**Background**
Fit-out contractors and vehicle plants have staff who drill, bolt and paint with raised arms for most of a shift. Shoulder complaints cost them working days. They want a passive arm-support exoskeleton: a worn device that takes part of the load off both upper arms. The employer keeps a shared pool of units and repairs them in its own workshop. The maker is a small metal and sewing workshop that expects to build 300 a year.

**Goals**
- Support up to 6.5 kg at each upper arm, arm level, on the strongest setting.
- Let the wearer change the support by hand; the lightest setting gives no more than half of the strongest.
- Follow the arm from hanging to 145 degrees, and do not push a hanging arm up.
- Keep the load off the shoulders and spine.
- Fit wearers 1.65 to 1.90 m tall, with hips 900 to 1,050 mm and upper arms 290 to 350 mm round.

**Constraints**
- Complete mass: 2.7 kg at most.
- No battery, charging or air line.
- Duty: about 1,500 arm lifts a shift, 220 shifts a year, in dust and sweat.
- A hand may push with 150 N at the upper-arm support, at either end of its travel, without damage.
- If an arm slips out on any setting, the device must not wreck itself. It must be possible to make it safe by hand before it is taken off.
- Dust and fingers stay out of the mechanism, yet wearing parts can be changed with hand tools and without cutting a seam.
- Making cost: 1,500 euros at most.
- The maker has no budget for moulding tools, and two people do all final assembly.

The designer's answer:

**What a raised arm asks for**

A load of 6.5 kg is 64 N. With the cuff 275 mm from the shoulder hinge, that needs 63.8 × 0.275 = 17.5 N m at a level arm. A 150 N push with the cuff at its furthest, 308 mm, gives 46 N m at either end of the lift. Between wearers of 1.65 and 1.90 m, the distance from hip to shoulder changes by roughly a quarter of the difference in height, or about 63 mm.

**Carrying the load past the spine**

1. *Two separate uprights on a hip belt.* One central mast would save a foot. But a single loaded arm 200 mm to its side would put 64 × 0.2 = 13 N m of sideways bending into the wearer's lower back. Two feet about 285 mm apart send each load straight down to the hip.

2. *A ball at each foot.* The 15.9 mm ball lets the upright follow the trunk and the arm. At 26 degrees, one past its full tilt, the stud's collar lands on the socket's ring, so the 8 mm neck never touches it. I expect the soft belt to roll at 10 to 15 N m. Over the neck's 50 mm³, 15 N m is 300 MPa; over the 25 mm³ of the 6.3 mm thread relief it is 610, if the collar's seat takes none, against about 900 at yield for tempered 42CrMo4. The bracket is 7075, clamped through the cloth to a slotted stiffener, with 15 mm of width setting each way.

3. *A telescope.* A 16 × 1.5 tube slides in a 22 × 2 tube, both 6061. Five holes 25 mm apart give 100 mm of height.

**Lift without a motor or a rope**

4. *Springs pull directly on the lever.* Springs on the back with a rope to each arm would thin the uprights. At close to 1 kN, though, a 3 mm steel rope wants pulleys of some 60 mm to lead it round from the back, and it becomes a wearing part. Here two springs hang between a pin on the lever's 27 mm tail and a yoke below.

5. *Two springs, not one.* Between their upper shanks, two leave the middle free for the lever's tail and the overhead stop. Each has 3.5 mm wire, 22 mm outside diameter and 27 coils, at 8.9 N/mm. At most they stretch 56 mm and pull 501 N each, about 700 MPa in the peened coil.

6. *A line of pull that crosses the hinge.* At a lift of 35 degrees, about where the bar lies beside a hanging arm, the springs' line passes through the pivot and the torque is zero. Below that they hold the bar down on its pad at 15 degrees with 4 to 8 N m. Above it, level III gives 16.9 N m at a level arm and 12 N m at 135 degrees.

7. *A hand knob on an M8 screw.* It moves the yoke 12 mm between levels. Levels I, II and III give 8, 12.5 and 17 N m at a level arm, and 6 with the knob right out. Under 1 kN a plain collar would add about 1,000 N × 0.15 × 5.75 mm = 0.9 N m of friction, about as much as the thread itself takes, so a thrust ball bearing carries it.

8. *The tube that resists the springs.* They pull 43 mm behind its axis: 1,002 N × 43 mm = 43 N m. Just above the lower block (577 mm³) that is 75 MPa, or 83 with direct compression, against about 240. The height holes lie in the neutral plane.

**A bar that gets loose**

9. *A hydraulic absorber overhead.* From dead centre on level III the springs release ½ × 17.9 × (56² − 12.5²) = 26.7 J. A rubber block that yields 4 mm would see a mean of 6.7 kN and throw the bar back. A bought 30 J absorber with 14 mm of stroke brings the mean to 1.9 kN.

10. *A park bolt.* A thumb pushes an 8 mm bolt 6 mm across the fork, into a notch in the parked lever. The cuff can then be opened safely.

**Hinge, arm bar and cuff**

11. The fork and lever are milled from 7075. The lever turns on an 8 mm pin in bought dry bushes: 1,002 N over 2 × 5.5 × 8 mm is 11 MPa, with nothing to oil. The arm's load lies 64 mm beside the bar, though, and its 4.1 N m tilts the lever: with bush centres 6.5 mm apart, one bush sees some 24 MPa at a level arm. Its supplier must confirm that. A pin pressed into the fork would need a press at every change of bushes, so it slides into reamed 8 mm holes. The springs pass 0.7 mm from the fork, which leaves no room for a clip outside it. A 1.5 mm spring pin, driven down through one cheek and the pivot pin, locks it instead.

12. The arm bar is 20 × 12 × 1.8 box tube over the lever's tongue. Just past the tongue a 150 N push gives 150 × 0.276 = 41 N m, about 90 MPa. The cuff's slider locks in one of four holes in this tube, 33 mm apart. The cuff's pad laps by 40 mm, to suit different arms.

**Cloth that opens for repair**

13. Sleeve and hood are one sewn cover, closed down the front with hook and loop tape. Elastic lips shut the slot in which the bar swings. An ABS guard keeps cloth off the springs. There are no cables or hoses; a short elastic tether steadies each upright against the back pad.

**Making 300 a year without moulds**

- A guard mould at an assumed 8,000 euros would add 13 euros to each of 600 guards in its first year. The guard is therefore laser-cut ABS sheet, rolled to shape.
- Tubes and slider: sawn from stock and drilled in jigs, so their outer sections stay constant. The upper tube is also bored and slotted, and the slider's button seat is milled.
- Fork, lever, yoke, lower block and brackets: milled. The lever needs two set-ups, the block four, and the fork four and a jig. One fork and one lever serve both sides.
- Pins, studs, buttons and acetal guides: turned. The pivot pin is also cross-drilled in a jig.
- Cuff shell: laser-cut 7075, rolled.
- Fabric and webbing: cut hot on the laser, which seals the edges. Large foams: cut with steel-rule dies.
- Bought: main springs, absorbers, bushes, thrust bearings, buckles, tapes, screws and clips.

**Assembly**

1. Sew belt, back pad and straps, with stiffeners and nut plates inside.
2. Press in each socket liner, seat the ball, screw down its ring, and screw the bracket to the belt.
3. Fit piston and height button to the lower tube; add guide bush and foot plug.
4. Build the upper tube with block, screw, knob, yoke, fork and absorber. Fit the lever, slide in the pivot pin, lock it with its spring pin, and fit the park bolt.
5. Raise the lever and turn the knob right out. The pins then stand 16 mm closer than the springs' free length, so the springs go on slack. Clip them.
6. Join the telescope, then fit bar, cuff, guard and scale.
7. Wrap the cover round, screw the upright onto its ball stud and fix the tether.

For service, open the front flap, remove the tether's screw and spacer and take off the cover. Take out the pointer with its spacer and the guard's two screws and draw off the guard. Springs and absorber are then in reach. To change a lever, turn the knob right out and let the bar up by hand, until the springs are slack. Then unhook them, undo the bar's two screws, drive the pivot's spring pin down and push the pivot pin out.

**Check against the brief**

- *6.5 kg an arm:* missed on the two longer cuff settings, and to be tested on the next, where friction may use up the margin. At a level arm level III gives 7.1 kg at 242 mm, 6.3 at 275 and 5.6 at 308, before friction and the bar's own weight. The arm tube and slider must be shortened until the cuff's furthest setting is 230 mm, which leaves 16.9 − 63.8 × 0.23 = 2.2 N m for friction and the bar. Cutting them is not enough, though. With the arm level and straight ahead, and the left upright leaning back 6 degrees as it is drawn, the cuff would then stand some 20 mm into the shoulder strap. On the two nearer settings, 242 and 209 mm, it already does so by some 10 and 40 mm. How hinge, cuff and strap must lie to each other has to be worked out. Whether that reach suits the longest arms is to be tested.
- *Lightest setting:* met at a level arm; 6 against 17 N m. Turning the knob while the device is worn is to be tested.
- *Arm travel:* the hinge gives 15 to 165 degrees, but on the two nearer cuff settings this is missed while the cuff runs into the shoulder strap with the arm level and straight ahead. The rest is to be tested on wearers, as is the free hang. From about 134 degrees the lever also pushes in the absorber, whose drag on a quick lift is still to be worked out.
- *Load off shoulders and spine:* the path runs to the hips; comfort to be tested.
- *Fit:* 100 mm of height setting against about 63 needed; where that range lies on the body, and hips and arms, to be tested at both ends.
- *2.7 kg:* missed; the estimate is 3.1 kg. The four springs alone weigh 4 × 156 = 624 g, and a damper on each side will add more. Would the buyer accept a heavier unit?
- *No supply:* met.
- *Duty:* to be tested, springs and bushes first. The springs are only blackened, so a coating against sweat must be chosen too.
- *150 N push:* to be tested. The bar has margin, at 90 MPa against about 240, but the park pad sees about 1.6 kN, or 15 MPa under the 7.6 mm flat of the arm tube, and needs a grade of rubber rated for it. Overhead, the absorber's end stop sees about 2.1 kN, which its maker has to allow.
- *Arm slips out:* missed while nothing slows the loose bar on its way up. At the stop it is 26.7 J against 30, to be tested on level III with springs at the top of their tolerance, and with the absorber's rating confirmed by its supplier. The loose bar is still fast before it is braked, so it must be parked and locked before a cuff is opened. Once loose, it can be drawn down by hand against at most 17.4 N m, or 63 N at 275 mm, and locked; the wearer's reach to it is to be tested. For an arm that slips out, a damper must slow the bar over its whole rise, yet bite only above the speed of a quick lift: a plain one that held 16.9 N m at twice that speed would take 8.5 N m from the lift. Its size, mass and remaining drag have to be worked out.
- *Dust, fingers and repair:* no seam is cut to reach the mechanism, and springs, absorber and pivot pin change with hand tools. New bushes need a press, so they are changed with their lever: a spare one comes with all four pressed in. Sealing is to be tested.
- *1,500 euros:* not costed; that must be done before release. Stock tubes, bought wearing parts, shared left and right pieces and the absence of moulds serve it.
- *Two assemblers:* not shown; the hours for one unit have to be timed against 300 a year.

Other weak spots: level I gives only about 1 N m at 135 degrees. The lower tube is the weakest part of the upright, at about 40 N m across its fore-and-aft pin holes. It relies on the belt rolling first, at a moment that has yet to be measured.

The shorter reach, a layout of hinge, cuff and strap that allows it, the damper and the springs' coating are not yet in the model that follows; they, the costing and the buyer's answer on mass hold up its release.

design.py (build123d, millimetres) builds the pieces and their assembly, and ends with product, the parts list, where each made piece names the folder of its shop programs. Its other words: bodies: what moves as one, the first standing still; joins: how the copies of a body hold; joints: a tree, each at 0 in the pose drawn; stops: copies that meet at the end of a range; couples: gears, screws, belts and cables; followers: pushed along until they touch; springs: their two ends; order: each copy with the way it comes from, and how far; show: about six seconds of the product at work; stands: false if it is held, hung or bolted down; slings: cloth or cord fast to two bodies; bends: pressed aside as the other moves; yearly: how many are made in a year; spec: the ratings, loads, sizes and flows of such a product; drives: what moves each axis; tools: tool points with their payload; tolerances: datums, sizes and fits that matter, by piece. Part 1 of 3:

FILE: design.py
"""Passive arm-support exoskeleton: two sprung uprights on a hip belt, each lifting one upper arm."""

import functools
import math

from build123d import *


# The wearer faces +y, with his right at +x. An upright has its own frame: the origin in the ball of its foot,
# z up the tube, x toward the arm. A lever's frame has its origin in the pivot and x along the bar.
LEFT, RIGHT = -1, 1
SIDES = (LEFT, RIGHT)
BASE = (Align.CENTER, Align.CENTER, Align.MIN)
HANGING = (Align.CENTER, Align.CENTER, Align.MAX)
SMALL_THREAD = 7  # depth of a blind M3
PRESS = 0.05  # interference of a pressed liner, cap or bush
TUBE_PLAY, OVERRUN = 0.2, 1  # of a plug in a drawn tube; of a slide past its last hole
CLEAR = {3: 3.4, 4: 4.5}  # clearance holes
PITCH = {3: 0.5, 4: 0.7, 6: 1, 8: 1.25}

POSE = {LEFT: (6, -1, 131), RIGHT: (3, 8, 71)}  # tilt back, lean to the right, heading from +x
LIFT = 77  # the bar, from straight down the upright
LIFT_MIN, LIFT_MAX = 15, 165  # the bar parks on its lower stop, 20 degrees past dead centre
ARM_LOAD = 6.5
HAND_FORCE = 150  # N at the cuff, against either end of the lift
FOOT_TILT, FOOT_SWIVEL = 25, (-25, 95)  # tilt each way; the arm's swivel, forward from straight sideways
HANGING_SWIVEL = 0  # of an arm that hangs

# Belt
TRUNK_LEAN = 10
BELT_Z = 32  # the line of the foot brackets, above the belt's lower edge
BELT_BACK, BELT_BACK_HALF = 8, 50
BELT_CORNER_ANGLE, BELT_CORNER_RUN = 32, 128
BELT_FLANK = [(166, 186), (116, 268), (52, 280)]  # its front
BELT_RADII = [22, 55, 110, 80]
BELT_TOP, BELT_BOTTOM = [58, 58, 55, 50, 42], [-31, -31, -20, -11, -5]  # at each corner, from the back
SHELL_T, CORE_T, FOAM_T, CLOTH_T, WEB_T = 1.5, 6, 6, 1, 1
BELT_T = SHELL_T + CORE_T + FOAM_T + CLOTH_T
BINDING_W, SEAM = 7, 6  # what a binding covers of each face; the seam allowance of coated cloth
WAIST_W, WAIST_Z, WAIST_FRONT, WAIST_END_RADII = 38, 19, 290, (65, 85)  # the radii of the strap's free end
PANEL_TOP, PANEL_BOTTOM = 40, 22  # half widths of the lumbar panel

# Foot bracket; u runs along the belt from its rear corner
FOOT_U, STAND_OFF = 90, 31
BRACKET_H, STRIP_T, STRIP_L, ARM_W, ARM_DROP, BRACKET_BLEND, SOCKET_R = 14, 4.5, 68, 16, 8, 6, 14
WIDTH_STEP = 15  # three widths: the ends and the middle of a slot
CLAMP_X, CLAMP_PITCH, CLAMP_D, CLAMP_L = -50, 16, 4, 12
STIFFENER_U, STIFFENER_V, STIFFENER_T = (9, 91), (-22, 50), 2
NUT_PLATE, LAND = (26, 14, 4), (26, 8)  # the land reaches through the belt's cloth to the stiffener
BALL_D, NECK_D, COLLAR_D, COLLAR_TOP, STUD_THREAD, STUD_L = 15.9, 8, 13.6, 13, 8, 13
NECK_R, STUD_RELIEF, STUD_FLATS = 1.5, (6.3, 2.5), 12
COLLAR_SLOPE = FOOT_TILT + 1  # the collar's coned underside lands flat on the cover, and so stops the tilt
LINER_D, LINER_BORE, LINER_HOLE, LINER_Z, BALL_DEPTH, DRILL_POINT = 18, 16, 6, (-9, 1), 2.9, 118
COVER_D, COVER_T, COVER_FLATS = 2 * SOCKET_R, 3.4, 24
COVER_THREAD, COVER_PITCH, COVER_L, COVER_RELIEF, SOCKET_THREAD_L = 22, 1, 5.5, (20.7, 1.5), 7
COVER_BORE, COVER_BORE_Z, COVER_HOLE = 18.2, 1.3, 14  # it passes over the liner, and over the stud's collar
COVER_SEAT_ANGLE, COVER_MOUTH, BALL_PLAY = 25, 1.6, 0.1  # the cone that holds the ball down, and the chamfer that clears its neck

# Telescope
LOWER_D, LOWER_WALL, UPPER_D, UPPER_WALL = 16, 1.5, 22, 2
LOWER_Z, UPPER_Z = (15, 265), (116, 398)
FOOT_PIN_Z, DRAIN_Z, PLUG_TOP = 32, 82, 38
HEIGHT_STEP, HEIGHT_STEPS, BUTTON_Z = 25, 5, 253  # drawn on the second step: on the first the knob still swings over the belt
HEIGHT_HOLES = [BUTTON_Z + (1 - k) * HEIGHT_STEP for k in range(HEIGHT_STEPS)]
HEIGHT_RANGE = (BUTTON_Z - HEIGHT_HOLES[0] - OVERRUN, BUTTON_Z - HEIGHT_HOLES[-1] + OVERRUN)
KEY_Z, KEY_HEAD, KEY_L, KEY_W = 241, (5.5, 3), 10, 5.8  # the screw whose head stops the telescope and keeps it from turning
KEY_SLOT_Z, KEY_SLOT_L = KEY_Z - sum(HEIGHT_RANGE) / 2, HEIGHT_RANGE[1] - HEIGHT_RANGE[0] + KEY_HEAD[0]
GUIDE_Z, PISTON_Z, SLIDING_PLAY = (98, 114), (235, 273), 0.3

# Lock buttons: each is guided at its shank, and its spring lies in its hollow
BUTTON_GUIDE, BUTTON_HOLE, BUTTON_TIP_R = 6, 6.2, 2
BUTTON_D, BUTTON_FLANGE, BUTTON_HOLLOW = BUTTON_GUIDE - 0.06, 7.3, 4.6
BUTTON_BORE, BUTTON_POCKET = 7.4, 8.4  # the arm's flange runs in its cap; the height's floats in the piston, wherever that lies in its tube
LEG_BUTTON, LEG_BUTTON_TRAVEL = dict(length=9.3, flange=2, hollow=6.5, slope=45), 6.4
ARM_BUTTON, ARM_BUTTON_TRAVEL, ARM_BUTTON_Y = dict(length=7, flange=1, hollow=3.5, slope=38), 3.8, 0.6
LEG_BUTTON_Y = math.sqrt((LOWER_D / 2 - LOWER_WALL) ** 2 - (BUTTON_FLANGE / 2) ** 2) - LEG_BUTTON["flange"]
LEG_SPRING = dict(wire=0.45, outer=4.4, active_coils=9.5, free_length=18.2, fitted_length=LEG_BUTTON_TRAVEL + LEG_BUTTON["hollow"])  # 3.3 N as fitted
ARM_SPRING = dict(wire=0.4, outer=4.4, active_coils=4.5, free_length=11.2, fitted_length=ARM_BUTTON_TRAVEL + ARM_BUTTON["hollow"])  # 3 N as fitted

# Force setting
SCREW_X, SCREW_D, SCREW_PITCH, SCREW_TIP = -43, 8, 1.25, 164
BLOCK_Z, BOSS_TOP, BOSS_R, BOSS_HALF, BOSS_FLAT, BLOCK_END_R = (106, 120), 136, 13.5, 15.6, 6, 10.5
BUSH_SCREW_Z, TUBE_SCREW_Z, PEG_HOLE = 110, 128, 3.1  # screws whose tips peg the guide bush and the tube
WING_X, WING_W, WING_SCREW_Z = -30, 9, 114
BLOCK_POCKET_X, BLOCK_POCKET, BLOCK_POCKET_DEPTH = -24, (19, 22, 6), 12  # between the tube and the screw
THRUST_D, THRUST_H, THRUST_RACE, THRUST_SEAT = 16, 5, 1.5, (16.1, 6.5)  # thrust ball bearing F8-16M, and its recess
SCREW_COLLAR, STEM_D, KNOB_PIN = (15, 2), 8, (3, 24)
END_WASHER, END_SCREW_L, END_THREAD = (4.3, 9, 0.8), 8, 9  # ISO 7089 M4 on the screw's tip
KNOB_D, KNOB_H, KNOB_FLUTES, FLUTE_R, FLUTE_DEPTH = 28, 11, 8, 3.5, 1.6
THRUST_Z = BLOCK_Z[0] + THRUST_SEAT[1] - THRUST_H
KNOB_TOP = THRUST_Z - SCREW_COLLAR[1]
LEVEL_STEP = 12  # between levels I, II and III; drawn at II
LEVEL_RANGE = (-LEVEL_STEP, LEVEL_STEP + 5)  # four more turns past level I, for a light arm with no tool
NUT_Z, NUT_L, NUT_W, NUT_BORE, NUT_RECESS, NUT_ARM = (BLOCK_Z[1] - LEVEL_RANGE[0], 192), 16, 20, 10, 13, (-8, 4)
NUT_THREAD_Z, HOOK_Z = (135, SCREW_TIP - LEVEL_RANGE[1]), 184
POINTER_Z, POINTER_L, POINTER_SLOT, POINTER_SPACER = 163, 20, 7, (3.2, 4.5, 15)  # the bright head of an M3 screw
SLOT_L = 2 * LEVEL_RANGE[1] + POINTER_SLOT  # as long below level II as above, so that one scale plate serves both sides
SCALE_X, SCALE_SEEN, TICKS = (-48, -25), 40, (-37, -29)
SCALE_H, SCALE_T = 44, 1.5  # its ends lie under the window's facing

# Main springs
# Their ends are coned over swivel eyes, so that no hook is bent from the coil: at most 501 N each,
# which is 700 MPa in the peened coil and 690 in an eye, both under 0.4 of the wire's strength.
SPRING = dict(wire=3.5, outer=22, active_coils=27, free_length=252)  # between its pins; no initial tension
SPRING_RATE = 81500 * SPRING["wire"] ** 4 / (8 * (SPRING["outer"] - SPRING["wire"]) ** 3 * SPRING["active_coils"])
SPRING_Y, SPRING_CONE, SPRING_GRAMS = 12.2, (10, 4), 156  # a cone's small end and its length
EYE_BORE, EYE_WIRE, EYE_REACH = 8.2, 4, (10, 139.5)  # from each pin to its cone; the long shank passes beside the fork
LOST_MOTION = 24  # the upper eye is a long loop: on the low levels its pin runs free in it, once the arm is overhead
HOOK_PIN_L, EYE_GRIP, TAIL_SPACER = 34, 2 * SPRING_Y + EYE_WIRE, (8.2, 11, 4)

# Hinge
PIVOT_X, PIVOT_Z, PIN_D = -19, 452, 8
PIN_PRESS, PIN_PLAY = 0.03, 0.02
PIN_SEAT = 7.94  # the anchor pin's hole is reamed under size, with a 5/16 inch reamer, so that a plain pin is tight there
PIN_FITS = {"Pivot pin": "js7", "Anchor pin": "h7"}  # the pivot pin slides in; nothing but its press holds the anchor pin, which goes in greased
TAIL_R, TAIL_LAG, HUB_R = 27, 40, 8
LEVER_T, LEVER_CROWN_X, BAY_R, TAIL_RELIEF_R = 10, -10, 4, 40
BUSH, BUSH_BORE = (10, 5.5, 15, 1), 8.08  # seat, length, flange, flange thickness; pressed in, its bore closes to 8.03
FORK_W, FORK_GAP, FORK_FLOOR, FORK_R = 19, 12.2, 432, 11
PIVOT_LOCK, PIVOT_LOCK_Y = (1.5, 14), (FORK_W + FORK_GAP) / 4  # a spring pin, down through the middle of one cheek and the pivot pin
SPIGOT_L, SPIGOT_SEAT, SPIGOT_BORE, SPIGOT_BORE_L, SPIGOT_PINS = 28, 18.5, 14, 56, (377, 390)
FORK_BACK, FORK_BACK_TOP, FORK_BLEND = -9, 427, 6  # the wall between its heel and its cheeks
PARK_PAD = (14, 14, 4)
ANCHOR, ANCHOR_R, ANCHOR_THREAD = (-54, 404.5), 6.5, 11  # the tether's pin, in the fork's heel
CLIP_GROOVE, CLIP_PLAY = (6, 0.75), 0.15  # DIN 6799 - 6

# Overhead stop
# A hydraulic shock absorber in the fork's heel brakes a bar that is let go, and yields to an arm that is raised slowly.
ABSORBER_D, ABSORBER_PITCH, ABSORBER_L, ABSORBER_STROKE, ABSORBER_JOULES = 14, 1, 78, 14, 30
ABSORBER_FLATS, ABSORBER_NUT = (12, 6), (17, 5)  # across flats, and height
PLUNGER_D, PLUNGER_HEAD, PLUNGER_GUIDE = 8, (11, 3), 12
ABSORBER_LEAN, ABSORBER_OFFSET = 10, 1.5  # it leans along the path of the lever's tail, which stays near the middle of its head

# Park lock
# A bolt across the fork, which a thumb pushes through the hood: from the outer side to lock, from the inner side to free.
BOLT_AT, BOLT_D, BOLT_NECK, BOLT_TRAVEL, BOLT_END = (-0.5, 439), PIN_D - 0.05, (3, 11), 6, 3.5
BOLT_TAIL_D = 7.6  # its inner end has play, so that the outer boss takes the whole load and the neck none
BOLT_BOSS_R, BOLT_BOSS_W, BOLT_BOSS_DROP, TOOTH_PLAY = 6.5, 28, 10, 0.3
DETENT_Y, DETENT_BALL, DETENT_HOLE, DETENT_GROOVE = 11.3, 3, 3.1, (BOLT_D - 1.2, 2)
DETENT_SPRING = dict(wire=0.4, outer=2.9, active_coils=7, free_length=9.3, fitted_length=6.5)  # 6 N as fitted

# Arm bar and cuff
BAR_Z, BAR_H, BAR_W, BAR_WALL, BAR_R, BAR_END = 35, 20, 12, 1.8, 2.2, 168
ARM_STEP, ARM_HOLES = 33, 4
ARM_HOLE_X = [57 + k * ARM_STEP for k in range(ARM_HOLES)]
ARM_BUTTON_X = ARM_HOLE_X[2]
ARM_RANGE = (ARM_HOLE_X[0] - ARM_BUTTON_X - OVERRUN, ARM_HOLE_X[-1] - ARM_BUTTON_X)
SLIDER_H, SLIDER_W, SLIDER_R, SLIDER_X = 16, 8, 1.5, (99, 299)  # its ends
TONGUE_L, TONGUE_H, BAR_SCREWS, BAR_SCREW_L, CAP_D = SLIDER_X[0] + ARM_RANGE[0], 16.2, (8, 24), 8, 9
CUFF_X, CUFF_W, CUFF_HALF, CUFF_TOP, CUFF_BOTTOM, CUFF_RADII = 275, 80, 58, 52, -68, (40, 52)
CUFF_SHELL_W, CUFF_SHELL_T, CUFF_SCREW_X = [46, 46, 28, 16], 2, 13  # it narrows from the slider to its free end
CUFF_T, CUFF_ENDS, CUFF_SHELL_END = 2 * CLOTH_T + FOAM_T, (-21, 19), -8  # the pad's ends lap by 40 on the inner side
CUFF_STRAP_W, CUFF_STRAP_END, CUFF_HOOK_Y = 50, -16, -18  # the strap comes back 110 from its catch, for arms of 260 to 390 girth

# Guard, sleeve and hood
GUARD_HALF, GUARD_T, GUARD_FRONT, GUARD_Z, GUARD_TONGUE = 25, 1, -21, (109, 455), (34, 495)
SLEEVE_Z, SLEEVE_HALF, SLEEVE_FRONT, SLEEVE_REAR = (117, 421), 26.7, 15, (-60, -71)
SLEEVE_SHOULDER, SLEEVE_NOSE, SLEEVE_RADII = -14, 11.5, (13, 25, 5)  # radii: rear, shoulder, nose
SLEEVE_EDGE, CLOSURE_W = 11, 13  # the sleeve is open down its nose, under the placket and its hook tape
HEM = [(SLEEVE_Z[0] + SEAM, 0), (119, 0), (115, 0), (111, 0), (107, 0.3), (105, 1), (103, 2)]  # height, and how far it is gathered in
PATCH_Z, PATCH_X, PLACKET_X, FACING_W = (194, 330), (-46, -8), -1, 4
HOOD_RIM = SLEEVE_Z[1] - SEAM
HOOD = [(16, HOOD_RIM), (16, 480), (3, 524), (-30, 536), (-67, 525), (-74, 494), (-72, HOOD_RIM)]  # side view, x and z
HOOD_R, HOOD_NOSE, HOOD_ROUND, HOOD_BAND, GUSSET_Z = 16, 23, 13, 11, (345, 515)
HOOD_SLOT, HOOD_SLOT_END, LIP_PARTING = 17, 470, 22  # the bar swings between the cheeks, and parts the lips so far each way

# Harness
PAD = [(-82, 390), (-86, 500), (-62, 534), (-38, 548)]  # side view of its outer face, y and z
PAD_RADII, PAD_HALVES, PAD_CORNER_R, PAD_COVER_T, PAD_FOAM_T, PAD_RIM = [30, 30], [54, 61, 72, 83], 22, 2, 10, 4
BADGE_D, BADGE_Z = 46, 468
LOOP_W, LOOP_TOP = 20, (-58, 599)
BACK_W, BACK_X_PAD, BACK_X_BELT, BACK_LOCK, BACK_TAIL = 20, 27, 33, (-62, 334), (-36, 142)
SHOULDER = [(88, 85, 586), (98, 162, 497), (110, 182, 407), (131, 173, 350)]  # its front
SHOULDER_X, SHOULDER_RADII, SHOULDER_HALVES = (52, 68), [60, 80, 120, 120], [26, 27, 27, 27, 25, 17]
SIDE_W, SIDE_LOCK, SIDE_LOCK_HEADING, SIDE_TURN, SIDE_TAIL = 25, (153, 134, 272), 15, 128, 125
SIDE_SEAM, TAB_SEAM = 23, 64  # lengths that are sewn down
GUSSET_U, GUSSET_TOP, GUSSET_BOTTOM = 76, (64, 126), BELT_TOP[1] - BINDING_W
CHEST_W, CHEST_TAIL = 20, 70
TETHER_W, TETHER_PAD_Z, TETHER_PAD_X = 20, 448, (30, 64)
TETHER_L, SLIDER_BARS = 190, (0, 8, 18)  # its cut length
TETHER_SPACER, TETHER_WASHER, TETHER_SCREW_L = (4.2, 6, 7), (4.3, 12, 1), 16  # the washer is ISO 7093 M4
TAB_END, TAB_BAR = 11, 19  # from the tab's hole to its cut ends, and to the slider's first bar
LOCK_BAR, LOCK_MIDDLE, LOCK_TAB = (4, 3.2), 13, (21, 35)  # ladder lock: bar section, middle bar, thumb tab
BUCKLE_REACH, BUCKLE_LIP = {WAIST_W: 30, CHEST_W: 22}, 10  # from the middle of a buckle to its inner bars, and on to the outer ones
KEEPER_W, KEEPER_FOOT = 14, 5


def sin(degrees):
    return math.sin(math.radians(degrees))


def cos(degrees):
    return math.cos(math.radians(degrees))


def tan(degrees):
    return math.tan(math.radians(degrees))


def polar(radius, degrees):
    return radius * cos(degrees), radius * sin(degrees)


def facing(point, way):
    """The place of a part whose +z points that way."""
    return Plane(origin=point, z_dir=way).location


def spot(place, *point):
    return (place * Pos(*point)).position


def way(place, *direction):
    return spot(place, *direction) - place.position


def handed(side, point):
    return Vector(side * point[0], point[1], point[2])


def tail_pin(lift):
    """x and z of the springs' upper pin."""
    return PIVOT_X - TAIL_R * sin(lift - TAIL_LAG), PIVOT_Z + TAIL_R * cos(lift - TAIL_LAG)


def at_pivot(lift):
    """The lever's frame in its upright."""
    return Pos(PIVOT_X, 0, PIVOT_Z) * Rot(0, 90 - lift, 0)


TAIL = polar(TAIL_R, 180 - TAIL_LAG)  # in the lever
SPRING_LEAN = math.degrees(math.atan2(tail_pin(LIFT)[0] - SCREW_X, tail_pin(LIFT)[1] - HOOK_Z))
SPRING_FITTED = math.dist(tail_pin(LIFT), (SCREW_X, HOOK_Z))
# On level III at dead centre, where the springs' line crosses the pivot: a lift of 35 degrees
SPRING_PULL = 2 * SPRING_RATE * (math.dist((PIVOT_X, PIVOT_Z), (SCREW_X, HOOK_Z + LEVEL_RANGE[0])) + TAIL_R - SPRING["free_length"])

TRUNK = Vector(0, -sin(TRUNK_LEAN), cos(TRUNK_LEAN))
BELT_CORNER = (BELT_BACK_HALF + BELT_CORNER_RUN * cos(BELT_CORNER_ANGLE), BELT_BACK + BELT_CORNER_RUN * sin(BELT_CORNER_ANGLE))
BELT_PLAN = [(BELT_BACK_HALF, BELT_BACK), BELT_CORNER, *BELT_FLANK]
BALL_Z = BRACKET_H / 2 - ARM_DROP - BALL_DEPTH
SEAT_Z = BAR_Z - BAR_H / 2
CUFF_Y = SLIDER_W / 2 + CUFF_SHELL_T + CUFF_HALF


def belt_point(side, u, v, out=0):
    """On the belt's rear quarter: u along it from the rear corner, v up, and so far out from its face."""
    along = handed(side, (cos(BELT_CORNER_ANGLE), sin(BELT_CORNER_ANGLE), 0))
    normal = along.cross(TRUNK).normalized() * side
    return handed(side, (BELT_BACK_HALF, BELT_BACK, BELT_Z)) + along * u + normal.cross(along) * side * v + normal * out


def belt_place(side, u, v=0, out=0):
    """A frame on that quarter: x along the belt toward the wearer's right, z up, -y out."""
    origin = belt_point(side, u, v, out)
    return Plane(origin, (belt_point(side, u + 1, v, out) - origin) * side, belt_point(side, u, v + 1, out) - origin).location


BRACKET = {side: belt_place(side, FOOT_U) for side in SIDES}
SOCKET = {side: BRACKET[side] * Pos(0, -STAND_OFF, BALL_Z) for side in SIDES}
UPRIGHT = {side: Pos(SOCKET[side].position) * Rot(*POSE[side]) for side in SIDES}
LEVER = {side: UPRIGHT[side] * at_pivot(LIFT) for side in SIDES}
OUTER = {LEFT: 1, RIGHT: -1}  # the y of an upright's outer side
CUFF = {side: LEVER[side] * Pos(CUFF_X, -OUTER[side] * CUFF_Y, BAR_Z) * Rot(0, 0, 90 - 90 * OUTER[side]) for side in SIDES}


def swivel(side, angle):
    return 90 - side * (90 - angle) - POSE[side][2]


def wrapped(circles):
    """The outline drawn taut round circles (x, y, r), given anticlockwise; r is 0 at a corner and negative in a hollow."""
    runs = []
    for (x0, y0, r0), (x1, y1, r1) in zip(circles, circles[1:] + circles[:1]):
        turn = math.atan2(y1 - y0, x1 - x0) - math.acos((r0 - r1) / math.hypot(x1 - x0, y1 - y0))
        out = Vector(math.cos(turn), math.sin(turn))
        runs.append((Vector(x0, y0) + out * r0, Vector(x1, y1) + out * r1))
    edges = []
    for (a, b), (c, _) in zip(runs, runs[1:] + runs[:1]):
        edges.append(Edge.make_line(a, b))
        if (c - b).length > 1e-6:
            edges.append(Edge.make_tangent_arc(b, b - a, c))
    return Face(Wire(edges))


def cornered(points, radii):
    """A polygon, anticlockwise, whose corners have those radii."""
    circles = []
    for k, radius in enumerate(radii):
        before, here, after = (Vector(*points[(k + j) % len(points)]) for j in (-1, 0, 1))
        a, b = (here - before).normalized(), (after - here).normalized()
        centre = here + (b - a) * (radius / abs(a.cross(b).Z))
        circles.append((centre.X, centre.Y, math.copysign(radius, a.cross(b).Z)))
    return wrapped(circles)


class Drape:
    """A layer of cloth or sheet that runs through points: flat from one to the next, and rolled at each with its radius.

    across lies in each flat, to the left of the run; the layer stands from lift to lift + t above those flats.
    """

    def __init__(self, points, across, radii, t, lift=None):
        self.points, self.t = [Vector(p) for p in points], t
        lift = -t / 2 if lift is None else lift
        runs = [(b - a).normalized() for a, b in zip(self.points, self.points[1:])]
        across = across if isinstance(across, list) else [across] * len(runs)
        radii = radii if isinstance(radii, list) else [radii] * (len(runs) - 1)
        self.normals = [run.cross(Vector(a)).normalized() for run, a in zip(runs, across)]
        self.places = [Plane(self.points[0] + self.normals[0] * lift, runs[0], self.normals[0]).location]
        self.rolls = []  # start in the pattern, direction, angle, inside radius, length
        for k, radius in enumerate(radii):
            normal, following = self.normals[k : k + 2]
            onward = normal.cross(following).cross(normal).normalized()
            onward *= math.copysign(1, onward.dot(runs[k]))
            angle = math.atan2(-following.dot(onward), following.dot(normal))
            inside = radius - lift - t if angle > 0 else radius + lift
            start = self.laid(k, self.points[k + 1] - onward * radius * math.tan(abs(angle) / 2))
            onward = way(self.places[k].inverse(), *onward)
            self.rolls.append((start, onward, math.degrees(angle), inside, abs(angle) * (inside + t / 2)))
            self.places.append(self.places[k] * self.rolled(k, 1))

    def laid(self, k, point):
        """Where a point over flat k lies in the pattern."""
        point = spot(self.places[k].inverse(), *point)
        return Vector(point.X, point.Y)

    def upright(self, k, point):
        """The same as a place in the pattern, whose y is the piece's z."""
        up = self.laid(k, Vector(point) + Vector(0, 0, 1)) - self.laid(k, point)
        return Pos(self.laid(k, point)) * Rot(0, 0, math.degrees(math.atan2(-up.X, up.Y)))

    def rolled(self, k, share):
        """The move that takes the pattern to that share of roll k."""
        start, onward, angle, inside, length = self.rolls[k]
        frame = Plane(start + Vector(0, 0, inside + self.t if angle > 0 else -inside), onward, (0, 0, 1)).location
        return frame * Rot(0, -angle * share, 0) * Pos(-length * share, 0, 0) * frame.inverse()

    def edge(self, offsets):
        """The pattern's line that lies so far to the left of each point."""
        offsets = offsets if isinstance(offsets, list) else [offsets] * len(self.points)
        line = []
        for k in range(len(self.places)):
            a, b = self.laid(k, self.points[k]), self.laid(k, self.points[k + 1])
            left = Vector(0, 0, 1).cross(b - a).normalized()
            a, b = a + left * offsets[k], b + left * offsets[k + 1]
            for j, end, share in ((k - 1, a, 1), (k, b, 0)):
                if 0 <= j < len(self.rolls):
                    start, onward, _, _, length = self.rolls[j]
                    end = a + (b - a) * (((start - a).dot(onward) + share * length) / (b - a).dot(onward))
                line.append(end)
        return line

    def band(self, left, right=None, corners=(0, 0)):
        """The pattern between two such lines, with the corner radii of its first and last end."""
        right = right if right is not None else [-v for v in left] if isinstance(left, list) else -left
        a, b = self.edge(right), self.edge(left)
        face = Face(Wire.make_polygon(a + b[::-1]))
        for radius, ends in zip(corners, ((a[0], b[0]), (a[-1], b[-1]))):
            if radius:
                face = face.fillet_2d(radius, [v for v in face.vertices() if min((Vector(v) - e).length for e in ends) < 1e-6])
        return face

    def fold(self, pattern):
        """The solid that a pattern gives when it is rolled up."""
        rest, solids = pattern.faces(), []
        for k, place in enumerate(self.places):
            flats, rest = (rest, []) if k == len(self.rolls) else self.parted(rest, k, 0)
            solids += [Solid.extrude(face, (0, 0, self.t)).moved(place) for face in flats]
            if rest:
                strips, rest = self.parted(rest, k, 1)
                solids += [self.roll(face, k).moved(place) for face in strips]
        return solids[0].fuse(*solids[1:], tol=1e-4) if len(solids) > 1 else solids[0]

    def parted(self, faces, k, share):
        start, onward, _, _, length = self.rolls[k]
        knife = Plane(start + onward * length * share, z_dir=onward)
        parts = []
        for face in faces:
            halves = face.split(knife, Keep.ALL)
            parts += [f for half in (halves if isinstance(halves, list) else [halves]) for f in half.faces()]
        behind = [(f.center(CenterOf.MASS) - knife.origin).dot(onward) < 0 for f in parts]
        return [f for f, b in zip(parts, behind) if b], [f for f, b in zip(parts, behind) if not b]

    def roll(self, face, k):
        """A strip that crosses its roll squarely is revolved, and any other is lofted."""
        start, onward, angle, inside, length = self.rolls[k]
        left, up = Vector(0, 0, 1).cross(onward), Vector(0, 0, self.t)
        rim = [e @ (j / n) - start for e in face.outer_wire().order_edges() for n in [1 if e.geom_type == GeomType.LINE else 40] for j in range(n)]
        rim = [(p.dot(onward) / length, p.dot(left)) for p in rim]
        steps, sections = 3 + int(abs(angle) / 15), []
        for share in (j / steps for j in range(steps + 1)):
            cuts = [v for u, v in rim if abs(u - share) < 1e-5]
            cuts += [v + (w - v) * (share - u) / (x - u) for (u, v), (x, w) in zip(rim, rim[1:] + rim[:1]) if min(u, x) + 1e-5 <= share <= max(u, x) - 1e-5]
            a, b = (start + onward * length * share + left * v for v in (min(cuts), max(cuts)))
            sections.append(Wire.make_polygon([a, b, b + up, a + up]).moved(self.rolled(k, share)))
            if all(min(abs(v - min(cuts)), abs(v - max(cuts))) < 1e-5 for _, v in rim):
                axis = Axis(start + Vector(0, 0, inside + self.t if angle > 0 else -inside), left * math.copysign(1, -angle))
                return Solid.revolve(Face(sections[0]), abs(angle), axis)
        return Solid.make_loft(sections)


def sewn(drape, pattern):
    """A piece cut flat to its pattern and laid along its drape."""
    folded = drape.fold(pattern)
    with BuildPart() as piece:
        add(folded)
    return piece.part


def binding(drape_of, outline_of, thick, both_faces=True):
    """Tape that is folded over the rim of a pad, and sewn through it; the pad lies under the lift 0 of drape_of(t, lift)."""
    inside = CLOTH_T * both_faces
    tape, pad = drape_of(thick + CLOTH_T + inside, -thick - inside), drape_of(thick + CLOTH_T - inside, inside - CLOTH_T - thick)
    outline = outline_of(tape)
    rim = offset(outline, CLOTH_T, Kind.INTERSECTION) - offset(outline, -BINDING_W, Kind.INTERSECTION)
    folded, hollow = tape.fold(rim), pad.fold(outline_of(pad))
    with BuildPart() as piece:
        add(folded)
        add(hollow, mode=Mode.SUBTRACT)
    return piece.part


def tapped_hole(d, depth):
    """A blind thread, and the tapping drill's run beyond it."""
    with BuildPart(mode=Mode.PRIVATE) as hole:
        Cylinder(d / 2, depth, align=HANGING)
        Cylinder(round(d - PITCH[d], 1) / 2, depth + 2 * PITCH[d], align=HANGING)
    return hole.part


# Foot


def make_foot_bracket(side):
    with BuildPart() as bracket:
        with BuildSketch(Plane.XY.offset(BRACKET_H / 2)):
            add(wrapped(bracket_outline()))
        extrude(amount=-BRACKET_H - ARM_DROP)
        with Locations((0, -STRIP_T, BRACKET_H / 2 - ARM_DROP)):
            Box(2 * STRIP_L, 2 * STAND_OFF, BRACKET_H, align=(Align.CENTER, Align.MAX, Align.MIN), mode=Mode.SUBTRACT)
        with Locations((-ARM_W / 2 - BRACKET_BLEND, 0, -BRACKET_H / 2)):
            Box(STRIP_L, STAND_OFF, BRACKET_H, align=(Align.MAX, Align.CENTER, Align.MAX), mode=Mode.SUBTRACT)
        with Locations((0, -STAND_OFF, BRACKET_H / 2 - ARM_DROP)):
            Hole(LINER_D / 2, BALL_DEPTH - LINER_Z[0])
            Hole((COVER_THREAD - COVER_PITCH) / 2, SOCKET_THREAD_L + 1.5 * COVER_PITCH)
            Hole(COVER_THREAD / 2, SOCKET_THREAD_L)
        with BuildSketch(Plane.XZ), Locations((CLAMP_X, 0)):
            RectangleRounded(*LAND, 2)
        extrude(amount=-SHELL_T)
        with Locations(Plane.XZ.offset(STRIP_T)), Locations((CLAMP_X, 0)), GridLocations(CLAMP_PITCH, 0, 2, 1):
            Hole(CLEAR[CLAMP_D] / 2, STRIP_T + SHELL_T)
        if side == LEFT:
            mirror(about=Plane.YZ, mode=Mode.REPLACE)
    return bracket.part


def bracket_outline():
    """The strip on the belt, and the arm that carries the socket."""
    half, blend, edge = ARM_W / 2, BRACKET_BLEND, 2
    neck = -STAND_OFF + math.sqrt((SOCKET_R + blend + 0.01) ** 2 - (half + blend) ** 2)
    return [(-STRIP_L, 0, 0), (-STRIP_L + edge, -STRIP_T + edge, edge), (-half - blend, -STRIP_T - blend, -blend), (-half - blend, neck, -blend),
            (0, -STAND_OFF, SOCKET_R), (half + blend, neck, -blend), (half, 0, 0)]


def make_socket_liner():
    """Acetal cup, shut in under the cover; the ball bears on the drill's cone, round a hole that holds grease."""
    apex = -BALL_D / 2 / sin(DRILL_POINT / 2)
    with BuildPart() as liner:
        with Locations((0, 0, LINER_Z[0])):
            Cylinder((LINER_D + PRESS) / 2, LINER_Z[1] - LINER_Z[0], align=BASE)
        chamfer(liner.edges().filter_by(GeomType.CIRCLE), 0.5)
        with BuildSketch(Plane.XZ):
            Polygon((0, apex), (LINER_BORE / 2, apex + LINER_BORE / 2 / tan(DRILL_POINT / 2)), (LINER_BORE / 2, LINER_Z[1]), (0, LINER_Z[1]), align=None)
        revolve(axis=Axis.Z, mode=Mode.SUBTRACT)
        Hole(LINER_HOLE / 2)
    return liner.part


def cover_throat():
    """Radius and height of the corners of the cover's hole, from below: bore, seat, land and mouth."""
    seat = (BALL_D / 2 + BALL_PLAY) / cos(COVER_SEAT_ANGLE)
    top, hole = BALL_DEPTH + COVER_T, COVER_HOLE / 2
    return [(COVER_BORE / 2, BALL_DEPTH - COVER_L), (COVER_BORE / 2, COVER_BORE_Z), (seat - COVER_BORE_Z * tan(COVER_SEAT_ANGLE), COVER_BORE_Z),
            (hole, (seat - hole) / tan(COVER_SEAT_ANGLE)), (hole, top - COVER_MOUTH), (hole + COVER_MOUTH, top)]


def make_socket_cover():
    """A hard-anodised ring that screws into the bracket; at full tilt the stud's collar stands on its top, and the neck stays clear."""
    throat = cover_throat()
    with BuildPart() as cover:
        with BuildSketch(Plane.XY.offset(BALL_DEPTH)):
            Circle(COVER_D / 2)
            Rectangle(COVER_FLATS, COVER_D + 1, mode=Mode.INTERSECT)
        extrude(amount=COVER_T)
        with Locations((0, 0, BALL_DEPTH)):
            Cylinder(COVER_RELIEF[0] / 2, COVER_RELIEF[1], align=HANGING)
        with Locations((0, 0, BALL_DEPTH - COVER_L)):
            Cylinder(COVER_THREAD / 2, COVER_L - COVER_RELIEF[1], align=BASE)
        chamfer(cover.edges().sort_by(Axis.Z)[0], 0.6)
        with BuildSketch(Plane.XZ):
            Polygon((0, throat[0][1]), *throat, (0, throat[-1][1]), align=None)
        revolve(axis=Axis.Z, mode=Mode.SUBTRACT)
    return cover.part


def collar_z(d):
    """The height of the collar's underside at that diameter."""
    return (BALL_DEPTH + COVER_T) / cos(COLLAR_SLOPE) + d / 2 * tan(COLLAR_SLOPE)


def make_ball_stud():
    with BuildPart() as stud:
        Sphere(BALL_D / 2)
        with BuildSketch(Plane.XZ):
            Polygon((0, 0), (NECK_D / 2, 0), *[(d / 2, collar_z(d)) for d in (NECK_D, COLLAR_D)], (COLLAR_D / 2, COLLAR_TOP), (0, COLLAR_TOP), align=None)
        revolve(axis=Axis.Z)
        fillet([e for e in stud.edges().filter_by(GeomType.CIRCLE) if abs(e.radius - NECK_D / 2) < 0.01], NECK_R)
        with Locations((0, 0, COLLAR_TOP)):
            Cylinder(STUD_RELIEF[0] / 2, STUD_RELIEF[1], align=BASE)
        with Locations((0, 0, COLLAR_TOP + STUD_L)):
            Cylinder(STUD_THREAD / 2, STUD_L - STUD_RELIEF[1], align=HANGING)
        chamfer(stud.edges().sort_by(Axis.Z)[-1], 0.6)
        with Locations([(s * (STUD_FLATS / 2 + 2), 0, collar_z(NECK_D)) for s in SIDES]):
            Box(4, COLLAR_D, 6, align=BASE, mode=Mode.SUBTRACT)
    return stud.part


PLUG_D = LOWER_D - 2 * LOWER_WALL - TUBE_PLAY
PLUG_BORE = round(STUD_THREAD - PITCH[STUD_THREAD], 1)  # the tapping drill runs right through


def make_foot_plug():
    thread = tapped_hole(STUD_THREAD, STUD_L + 2)
    with BuildPart() as plug:
        with Locations((0, 0, COLLAR_TOP)):
            Cylinder(LOWER_D / 2, LOWER_Z[0] - COLLAR_TOP, align=BASE)
            Cylinder(PLUG_D / 2, PLUG_TOP - COLLAR_TOP, align=BASE)
        chamfer(plug.edges().sort_by(Axis.Z)[-1], 0.5)
        with Locations(facing((0, 0, COLLAR_TOP), (0, 0, -1))):
            add(thread, mode=Mode.SUBTRACT)
        Cylinder(PLUG_BORE / 2, PLUG_TOP, align=BASE, mode=Mode.SUBTRACT)
        with Locations(Plane.YZ), Locations((0, FOOT_PIN_Z)):
            Hole(3 / 2)
    return plug.part


def make_stiffener():
    """Spreads the foot's load in the belt; the bracket is clamped anywhere along its slot."""
    with BuildPart() as stiffener:
        with BuildSketch():
            with Locations((0, sum(STIFFENER_V) / 2)):
                RectangleRounded(STIFFENER_U[1] - STIFFENER_U[0], STIFFENER_V[1] - STIFFENER_V[0], 8)
            with Locations((FOOT_U + CLAMP_X - sum(STIFFENER_U) / 2, 0)):
                SlotOverall(CLAMP_PITCH + 2 * WIDTH_STEP + CLAMP_D + 0.2, CLEAR[CLAMP_D], mode=Mode.SUBTRACT)
            with Locations((0, STIFFENER_V[1] / 2 + 3)), GridLocations(36, 0, 2, 1):
                RectangleRounded(26, 30, 8, mode=Mode.SUBTRACT)
        extrude(amount=STIFFENER_T)
    return stiffener.part


def make_stiffener_pad():
    """Backs the stiffener; its channel keeps the nut plate behind the slot when the screws are out."""
    with BuildPart() as pad:
        with BuildSketch():
            with Locations((0, sum(STIFFENER_V) / 2)):
                RectangleRounded(STIFFENER_U[1] - STIFFENER_U[0], STIFFENER_V[1] - STIFFENER_V[0], 8)
            with Locations((FOOT_U + CLAMP_X - sum(STIFFENER_U) / 2, 0)):
                RectangleRounded(NUT_PLATE[0] + 2 * WIDTH_STEP + 0.6, NUT_PLATE[1] + 0.6, 3, mode=Mode.SUBTRACT)
        extrude(amount=CORE_T - STIFFENER_T)
    return pad.part


def make_nut_plate():
    with BuildPart() as plate:
        with BuildSketch():
            RectangleRounded(*NUT_PLATE[:2], 3)
            with GridLocations(CLAMP_PITCH, 0, 2, 1):
                Circle(CLAMP_D / 2, mode=Mode.SUBTRACT)
        extrude(amount=NUT_PLATE[2])
    return plate.part


# Telescope; its button looks toward +y, and each side's is turned toward the wearer


def make_lower_tube():
    with BuildPart() as tube:
        with BuildSketch(Plane.XY.offset(LOWER_Z[0])):
            Circle(LOWER_D / 2)
            Circle(LOWER_D / 2 - LOWER_WALL, mode=Mode.SUBTRACT)
        extrude(amount=LOWER_Z[1] - LOWER_Z[0])
        with Locations(Plane.YZ), Locations((0, FOOT_PIN_Z), (0, DRAIN_Z)):
            Hole(3 / 2)
        with Locations(facing((0, LOWER_D / 2, BUTTON_Z), (0, 1, 0))):
            Hole(BUTTON_GUIDE / 2, LOWER_D / 2)
        with Locations(facing((0, -LOWER_D / 2, KEY_Z), (0, -1, 0))):
            Hole(CLEAR[3] / 2, LOWER_D / 2)
    return tube.part


def make_upper_tube():
    """The springs bend it with 43 N m, which is 66 MPa in its front; every hole and the slot lie in the neutral plane"""
    with BuildPart() as tube:
        with BuildSketch(Plane.XY.offset(UPPER_Z[0])):
            Circle(UPPER_D / 2)
            Circle(UPPER_D / 2 - UPPER_WALL, mode=Mode.SUBTRACT)
        extrude(amount=UPPER_Z[1] - UPPER_Z[0])
        with Locations((0, 0, UPPER_Z[1])):
            Hole(SPIGOT_SEAT / 2, SPIGOT_L + 1)
        with Locations([facing((0, UPPER_D / 2, z), (0, 1, 0)) for z in HEIGHT_HOLES]):
            Hole(BUTTON_HOLE / 2, UPPER_D / 2)
        with BuildSketch(Plane.XZ), Locations((0, KEY_SLOT_Z)):
            SlotOverall(KEY_SLOT_L, KEY_W, rotation=90)
        extrude(amount=UPPER_D, mode=Mode.SUBTRACT)
        with Locations(Plane.XZ):
            with Locations((0, TUBE_SCREW_Z)):
                Hole(PEG_HOLE / 2)
            with Locations([(0, z) for z in SPIGOT_PINS]):
                Hole(4 / 2)
    return tube.part


GUIDE_D = UPPER_D - 0.06


def make_guide_bush():
    """Slips into the lower block, where two screws peg it."""
    with BuildPart() as bush:
        with BuildSketch(Plane.XY.offset(GUIDE_Z[0])):
            Circle(GUIDE_D / 2)
            Circle((LOWER_D + SLIDING_PLAY) / 2, mode=Mode.SUBTRACT)
        extrude(amount=GUIDE_Z[1] - GUIDE_Z[0])
        chamfer(bush.edges().filter_by(GeomType.CIRCLE).group_by(SortBy.RADIUS)[-1], 0.5)
        with Locations(Plane.XZ), Locations((0, BUSH_SCREW_Z)):
            Hole(PEG_HOLE / 2)
    return bush.part


def make_guide_piston():
    """Plugs the lower tube and runs in the upper one; the key screw draws it along the button's axis, and so not against the button."""
    with BuildPart() as piston:
        with Locations((0, 0, PISTON_Z[1])):
            Cylinder((UPPER_D - SLIDING_PLAY) / 2 - UPPER_WALL, PISTON_Z[1] - LOWER_Z[1], align=HANGING)
            Cylinder(PLUG_D / 2, PISTON_Z[1] - PISTON_Z[0], align=HANGING)
        chamfer([piston.edges().sort_by(Axis.Z)[k] for k in (0, -1)], 0.5)
        with Locations(facing((0, LEG_BUTTON_Y - LEG_BUTTON_TRAVEL, BUTTON_Z), (0, 1, 0))):
            Cylinder(BUTTON_POCKET / 2, LOWER_D, align=BASE, mode=Mode.SUBTRACT)
        with Locations(Plane.XZ), Locations((0, KEY_Z)):
            Hole(3 / 2)
    return piston.part


def button_tip(length, slope):
    """Radius and height of the cone's two ends: at the rounded tip, and at the shank."""
    r, z = BUTTON_TIP_R * sin(slope), length - BUTTON_TIP_R * (1 - cos(slope))
    return (r, z), (BUTTON_D / 2, z - (BUTTON_D / 2 - r) * tan(slope))


def lock_button(length, flange, hollow, slope):
    """Its shank takes the load; once a finger has pressed it flush, the hole's edge rides up its cone."""
    tip, shank = button_tip(length, slope)
    with BuildPart() as button:
        with BuildSketch(Plane.XZ):
            with BuildLine():
                Polyline((0, length), (0, 0), (BUTTON_D / 2, 0), shank, tip)
                RadiusArc(tip, (0, length), -BUTTON_TIP_R)
            make_face()
        revolve(axis=Axis.Z)
        Cylinder(BUTTON_FLANGE / 2, flange, align=BASE)
        Cylinder(BUTTON_HOLLOW / 2, hollow, align=BASE, mode=Mode.SUBTRACT)
    return button.part


def make_height_button():
    """It is seen and pressed with the placket open."""
    return lock_button(**LEG_BUTTON)


def make_arm_button():
    return lock_button(**ARM_BUTTON)


def button_spring(sizes):
    with BuildPart() as spring:
        with BuildSketch():
            Circle(sizes["outer"] / 2)
            Circle(sizes["outer"] / 2 - sizes["wire"], mode=Mode.SUBTRACT)
        extrude(amount=sizes["fitted_length"])
    return spring.part


def make_height_spring():
    return button_spring(LEG_SPRING)


def make_arm_spring():
    return button_spring(ARM_SPRING)


# Force setting


def boss_outline():
    """Round the tube, with a flat on each side for the screws' heads."""
    corner = 4
    front = [(BOSS_FLAT / 2, corner - BOSS_HALF, corner), (0, 0, BOSS_R), (BOSS_FLAT / 2, BOSS_HALF - corner, corner)]
    return front + [(-x, -y, r) for x, y, r in front]


def block_outline():
    """Round the tube, round the screw, and two wings for the guard."""
    tip, front, rear, blend = GUARD_HALF - GUARD_T, WING_X + WING_W / 2, WING_X - WING_W / 2, 6
    half = [(front + blend, BOSS_HALF + blend, -blend), (front, tip, 0), (rear, tip, 0), (rear - blend, BLOCK_END_R + blend, -blend)]
    return [*boss_outline()[:3], *half, (SCREW_X, 0, BLOCK_END_R), *[(x, -y, r) for x, y, r in half[::-1]]]


TUBE_SEAT = UPPER_D + 0.1

def make_lower_block():
    thread = tapped_hole(3, SMALL_THREAD)
    with BuildPart() as block:
        with BuildSketch(Plane.XY.offset(BLOCK_Z[0])):
            add(wrapped(block_outline()))
        extrude(amount=BLOCK_Z[1] - BLOCK_Z[0])
        with BuildSketch(Plane.XY.offset(BLOCK_Z[1])):
            add(wrapped(boss_outline()))
        extrude(amount=BOSS_TOP - BLOCK_Z[1])
        with Locations((0, 0, BOSS_TOP)):
            CounterBoreHole(UPPER_D / 2 - UPPER_WALL, TUBE_SEAT / 2, BOSS_TOP - UPPER_Z[0])
        with Locations((0, 0, GUIDE_Z[1])):
            Cylinder(UPPER_D / 2, GUIDE_Z[1] - BLOCK_Z[0], align=HANGING, mode=Mode.SUBTRACT)
        with Locations((SCREW_X, 0, BLOCK_Z[1])):
            Hole(SCREW_D / 2)
        with Locations((SCREW_X, 0, BLOCK_Z[0])):
            Cylinder(THRUST_SEAT[0] / 2, THRUST_SEAT[1], align=BASE, mode=Mode.SUBTRACT)
        with BuildSketch(Plane.XY.offset(BLOCK_Z[1])), Locations((BLOCK_POCKET_X, 0)):
            RectangleRounded(*BLOCK_POCKET)
        extrude(amount=-BLOCK_POCKET_DEPTH, mode=Mode.SUBTRACT)
        with Locations(Plane.XZ), Locations((0, BUSH_SCREW_Z), (0, TUBE_SCREW_Z)):
            Hole(3 / 2)
        with Locations([facing((WING_X, s * (GUARD_HALF - GUARD_T), WING_SCREW_Z), (0, s, 0)) for s in SIDES]):
            add(thread, mode=Mode.SUBTRACT)
    return block.part


SCREW_THREAD_Z = (BLOCK_Z[1] + 2.5, SCREW_TIP)
SCREW_GROOVE_Z = BLOCK_Z[1] + 0.3
KNOB_PIN_Z = KNOB_TOP - KNOB_H / 2


def make_preload_screw():
    thread = tapped_hole(4, END_THREAD)
    with BuildPart() as screw:
        with Locations((0, 0, KNOB_TOP)):
            Cylinder((STEM_D - 0.04) / 2, KNOB_H - 1, align=HANGING)
            Cylinder(SCREW_COLLAR[0] / 2, SCREW_COLLAR[1], align=BASE)
            Cylinder((SCREW_D - 0.06) / 2, SCREW_THREAD_Z[0] - KNOB_TOP, align=BASE)
        with Locations((0, 0, SCREW_THREAD_Z[0])):
            Cylinder(SCREW_D / 2, SCREW_TIP - SCREW_THREAD_Z[0], align=BASE)
        chamfer(screw.edges().sort_by(Axis.Z)[-1], 0.8)
        chamfer(screw.edges().sort_by(Axis.Z)[0], 0.4)
        with BuildSketch(Plane.XY.offset(SCREW_GROOVE_Z)):
            Circle(SCREW_D)
            Circle(CLIP_GROOVE[0] / 2, mode=Mode.SUBTRACT)
        extrude(amount=CLIP_GROOVE[1], mode=Mode.SUBTRACT)
        with Locations((0, 0, SCREW_TIP)):
            add(thread, mode=Mode.SUBTRACT)
        with Locations(Plane.XZ), Locations((0, KNOB_PIN_Z)):
            Hole(KNOB_PIN[0] / 2)
    return screw.part


FLUTE_CIRCLE = KNOB_D / 2 + FLUTE_R - FLUTE_DEPTH


def make_knob():
    with BuildPart() as knob:
        with Locations((0, 0, KNOB_TOP)):
            Cylinder(KNOB_D / 2, KNOB_H, align=HANGING)
        chamfer(knob.edges().filter_by(GeomType.CIRCLE), 1)
        with Locations((0, 0, KNOB_TOP)):
            Hole(STEM_D / 2)
            with PolarLocations(FLUTE_CIRCLE, KNOB_FLUTES):
                Hole(FLUTE_R)
        with Locations(Plane.XZ), Locations((0, KNOB_PIN_Z)):
            Hole(KNOB_PIN[0] / 2)
    return knob.part


RIDING_BORE = UPPER_D + SLIDING_PLAY  # of the yoke, on the tube


def nut_outline():
    rear, front, (end, arm) = SCREW_X - NUT_L / 2, SCREW_X + NUT_L / 2, NUT_ARM
    return cornered([(rear, NUT_Z[0]), (front, NUT_Z[0]), (front, NUT_Z[1] - arm), (end, NUT_Z[1] - arm), (end, NUT_Z[1]), (rear, NUT_Z[1])], [0, 0, 6, 0, 0, 0])


def make_lower_yoke():
    """The screw's nut: it carries the springs' lower pin and the pointer, and its arm straddles the tube.

    On level III it stands on the lower block; past level I the floor of its bore meets the screw's end washer.
    """
    with BuildPart() as yoke:
        with BuildSketch(Plane.XZ):
            add(nut_outline())
        extrude(amount=NUT_W / 2, both=True)
        with Locations((0, 0, NUT_Z[1])):
            Hole(RIDING_BORE / 2, NUT_ARM[1] + 1)
        with Locations((SCREW_X, 0, NUT_Z[1])):
            CounterBoreHole(SCREW_D / 2, NUT_BORE / 2, NUT_Z[1] - NUT_THREAD_Z[1])
        with Locations(facing((SCREW_X, 0, NUT_Z[0]), (0, 0, -1))):
            Hole(NUT_RECESS / 2, NUT_THREAD_Z[0] - NUT_Z[0])
        with Locations(Plane.XZ):
            with Locations((SCREW_X, HOOK_Z)):
                Hole(PIN_D / 2)
            with Locations((SCREW_X, POINTER_Z)):
                Hole(3 / 2)
    return yoke.part


def grooved_pin(d, length, *grooves):
    """Each groove stands twice, about the middle: its distance from there, its diameter and its width."""
    with BuildPart() as pin:
        Cylinder(d / 2, length)
        chamfer(pin.edges().filter_by(GeomType.CIRCLE), 0.4)
        for at, root, width in grooves:
            with BuildSketch([Plane.XY.offset(s * at) for s in SIDES]):
                Circle(d)
                Circle(root / 2, mode=Mode.SUBTRACT)
            extrude(amount=width / 2, both=True, mode=Mode.SUBTRACT)
    return pin.part


def clip_groove(grip):
    return grip / 2 + CLIP_PLAY + CLIP_GROOVE[1] / 2, *CLIP_GROOVE


def make_hook_pin():
    """Pressed into the yoke; a clip outside each eye keeps the spring on when it is slack."""
    return grooved_pin(PIN_D + PIN_PRESS, HOOK_PIN_L, clip_groove(EYE_GRIP))


def make_scale_plate():
    """The pointer runs free in its slot, beside one tick for each level."""
    with BuildPart() as plate:
        with BuildSketch():
            with Locations((sum(SCALE_X) / 2, 0)):
                RectangleRounded(SCALE_X[1] - SCALE_X[0], SCALE_H, 3)
            with Locations((SCREW_X, 0)):
                SlotOverall(SLOT_L, POINTER_SLOT, rotation=90, mode=Mode.SUBTRACT)
        extrude(amount=SCALE_T)
        with BuildSketch(Plane.XY.offset(SCALE_T)), Locations((sum(TICKS) / 2, 0)), GridLocations(0, LEVEL_STEP, 1, 3):
            SlotCenterToCenter(TICKS[1] - TICKS[0], 1.5)
        extrude(amount=-0.3, mode=Mode.SUBTRACT)
    return plate.part


# Hinge


def parked(x, z):
    """A point of the parked lever, in its upright."""
    point = spot(at_pivot(LIFT_MIN), x, 0, z)
    return point.X, point.Z


BOLT_R = math.dist(BOLT_AT, (PIVOT_X, PIVOT_Z))
BOLT_HEADING = math.degrees(math.atan2(BOLT_AT[1] - PIVOT_Z, BOLT_AT[0] - PIVOT_X)) + 90 - LIFT_MIN  # in the parked lever
NOSE_Z = SEAT_Z - PARK_PAD[2]  # the fork's nose, and the pad on it, in the parked lever
PARK_PAD_X = (PIVOT_Z + NOSE_Z * sin(LIFT_MIN) - FORK_FLOOR) / cos(LIFT_MIN) + PARK_PAD[0] / 2
# The absorber's frame has its origin in the nose, on which the plunger's head lands at the top of the lift
ABSORBER = Pos(tail_pin(LIFT_MAX)[0], 0, tail_pin(LIFT_MAX)[1]) * Rot(0, -ABSORBER_LEAN, 0) * Pos(-ABSORBER_OFFSET, 0, -HUB_R - PLUNGER_HEAD[1])
HEEL_T = 2 * ANCHOR_R
HEEL = ABSORBER * Pos(0, 0, spot(ABSORBER.inverse(), ANCHOR[0], 0, ANCHOR[1]).Z + ANCHOR_R)  # where its axis meets the heel's top


def heel_blend(wall, up):
    """The hollow between a wall at that x and the heel's top (up 1) or underside (-1)."""
    x = wall - FORK_BLEND
    return x, ANCHOR[1] + (x - ANCHOR[0]) * tan(ABSORBER_LEAN) + up * (ANCHOR_R + FORK_BLEND) / cos(ABSORBER_LEAN), -FORK_BLEND


def fork_outline():
    """Up the nose, over the bolt and the pivot, down the back, and round the heel, which lies square to the absorber."""
    nose = [(*parked(x, NOSE_Z - r), r) for x, r in ((PARK_PAD_X + PARK_PAD[0] / 2, 0), (polar(BOLT_R, BOLT_HEADING)[0], BOLT_BOSS_R))]
    heel = [heel_blend(FORK_BACK, 1), (*ANCHOR, ANCHOR_R), heel_blend(-UPPER_D / 2, -1), (-UPPER_D / 2, UPPER_Z[1], 0)]
    return [(UPPER_D / 2, UPPER_Z[1], 0), *nose, (PIVOT_X, PIVOT_Z, FORK_R), (FORK_BACK - FORK_BLEND, FORK_BACK_TOP, -FORK_BLEND), *heel]


def bolt_boss():
    """Round the bolt, and on down round its detent."""
    x, z, r = fork_outline()[2]
    return [(x, z, r), (x, z - BOLT_BOSS_DROP, r)]


SPIGOT_D = SPIGOT_SEAT - 0.08
DETENT_Z = BOLT_AT[1] - BOLT_D / 2 - math.sqrt(DETENT_BALL**2 - DETENT_GROOVE[1] ** 2) / 2  # the ball, on the edges of a groove
DETENT_LIFT = DETENT_Z + (BOLT_D + DETENT_BALL) / 2 - BOLT_AT[1]
DETENT_FLOOR = DETENT_Z - math.sqrt(DETENT_BALL**2 - (DETENT_SPRING["outer"] - 2 * DETENT_SPRING["wire"]) ** 2) / 2 - DETENT_SPRING["fitted_length"]


def make_hinge_fork():
    """Each boss has a hole for the detent, so that one fork serves both sides."""
    with BuildPart() as fork:
        with BuildSketch(Plane.XZ):
            add(wrapped(fork_outline()))
        extrude(amount=FORK_W / 2, both=True)
        with BuildSketch(Plane.XZ):
            add(wrapped(bolt_boss()))
        extrude(amount=BOLT_BOSS_W / 2, both=True)
        with Locations((0, 0, FORK_FLOOR)):
            Box(80, FORK_GAP, 60, align=BASE, mode=Mode.SUBTRACT)
        with Locations((0, 0, UPPER_Z[1])):
            Cylinder(SPIGOT_D / 2, SPIGOT_L, align=HANGING)
        chamfer(fork.edges().sort_by(Axis.Z)[0], 0.5)
        with Locations((0, 0, UPPER_Z[1] - SPIGOT_L)):
            Cylinder(SPIGOT_BORE / 2, SPIGOT_BORE_L, align=BASE, mode=Mode.SUBTRACT)
        with Locations(HEEL):
            Hole(ABSORBER_D / 2, HEEL_T + 1)
        with Locations(Plane.XZ):
            with Locations(ANCHOR):
                Hole(PIN_SEAT / 2)
            with Locations((PIVOT_X, PIVOT_Z), BOLT_AT):
                Hole(PIN_D / 2)
            with Locations([(0, z) for z in SPIGOT_PINS]):
                Hole(4 / 2)
        with Locations([(BOLT_AT[0], s * DETENT_Y, DETENT_FLOOR) for s in SIDES]):
            Cylinder(DETENT_HOLE / 2, 30, align=BASE, mode=Mode.SUBTRACT)
        with Locations((PIVOT_X, PIVOT_LOCK_Y, PIVOT_Z)):  # right through, so that the lock can be driven out below
            Cylinder(PIVOT_LOCK[0] / 2, 3 * FORK_R, mode=Mode.SUBTRACT)
    return fork.part


def lever_outline():
    """Hub, tooth, the notch for the bolt, the bay under the arm tube, tongue, crown, tail, and the relief that clears the plunger's rim. The tooth passes the bolt's neck only."""
    rim, notch, tip, back = BOLT_R - BOLT_NECK[0] / 2 - TOOTH_PLAY, BOLT_D / 2 + TOOTH_PLAY, 0.5, 3
    lag = math.degrees(math.acos((BOLT_R**2 + (rim - tip) ** 2 - (notch + tip + 0.01) ** 2) / (2 * BOLT_R * (rim - tip))))
    tooth = [(*polar(rim - back, BOLT_HEADING - 2 * lag), back), (*polar(rim - tip, BOLT_HEADING - lag), tip), (*polar(BOLT_R, BOLT_HEADING), -notch)]
    under, over, lead = BAR_Z - TONGUE_H / 2, BAR_Z + TONGUE_H / 2, 1
    tongue = [(0, under - BAY_R, -BAY_R), (TONGUE_L - lead, under + lead, lead), (TONGUE_L - lead, over - lead, lead)]
    reach = HUB_R + TAIL_RELIEF_R + 0.01
    relief = polar(reach, 180 - TAIL_LAG + math.degrees(math.acos(TAIL_R / 2 / reach)))
    return [(0, 0, HUB_R), *tooth, *tongue, (LEVER_CROWN_X, over - HUB_R, HUB_R), (*TAIL, HUB_R), (*relief, -TAIL_RELIEF_R)]


def make_arm_lever():
    """Its tongue fills the arm tube's bore and takes the bar's whole moment; the tongue's end stops the slider."""
    with BuildPart() as lever:
        with BuildSketch(Plane.XZ):
            add(wrapped(lever_outline()))
            with Locations((0, 0), TAIL):
                Circle(BUSH[0] / 2, mode=Mode.SUBTRACT)
            with Locations([(x, BAR_Z) for x in BAR_SCREWS]):
                Circle(3 / 2, mode=Mode.SUBTRACT)
        extrude(amount=LEVER_T / 2, both=True)
        with Locations([(0, s * LEVER_T / 2, BAR_Z) for s in SIDES]):
            Box(TONGUE_L, LEVER_T - SLIDER_W, BAR_H, align=(Align.MIN, Align.CENTER, Align.CENTER), mode=Mode.SUBTRACT)
    return lever.part


ANCHOR_L = 2 * (GUARD_HALF - GUARD_T)


def make_pivot_pin():
    """Flush with the fork, since the springs' shanks sweep past its ends; a spring pin locks it, and the bushes run on it with 0.05 of play."""
    plain = grooved_pin(PIN_D - PIN_PLAY, FORK_W)
    with BuildPart() as pin:
        add(plain)
        with Locations(Plane.XZ), Locations((0, PIVOT_LOCK_Y)):
            Hole(PIVOT_LOCK[0] / 2)
    return pin.part


def make_tail_pin():
    """The dry eyes hold it still, and it turns in the lever's two bushes."""
    return grooved_pin(PIN_D - PIN_PLAY, HOOK_PIN_L, clip_groove(EYE_GRIP))
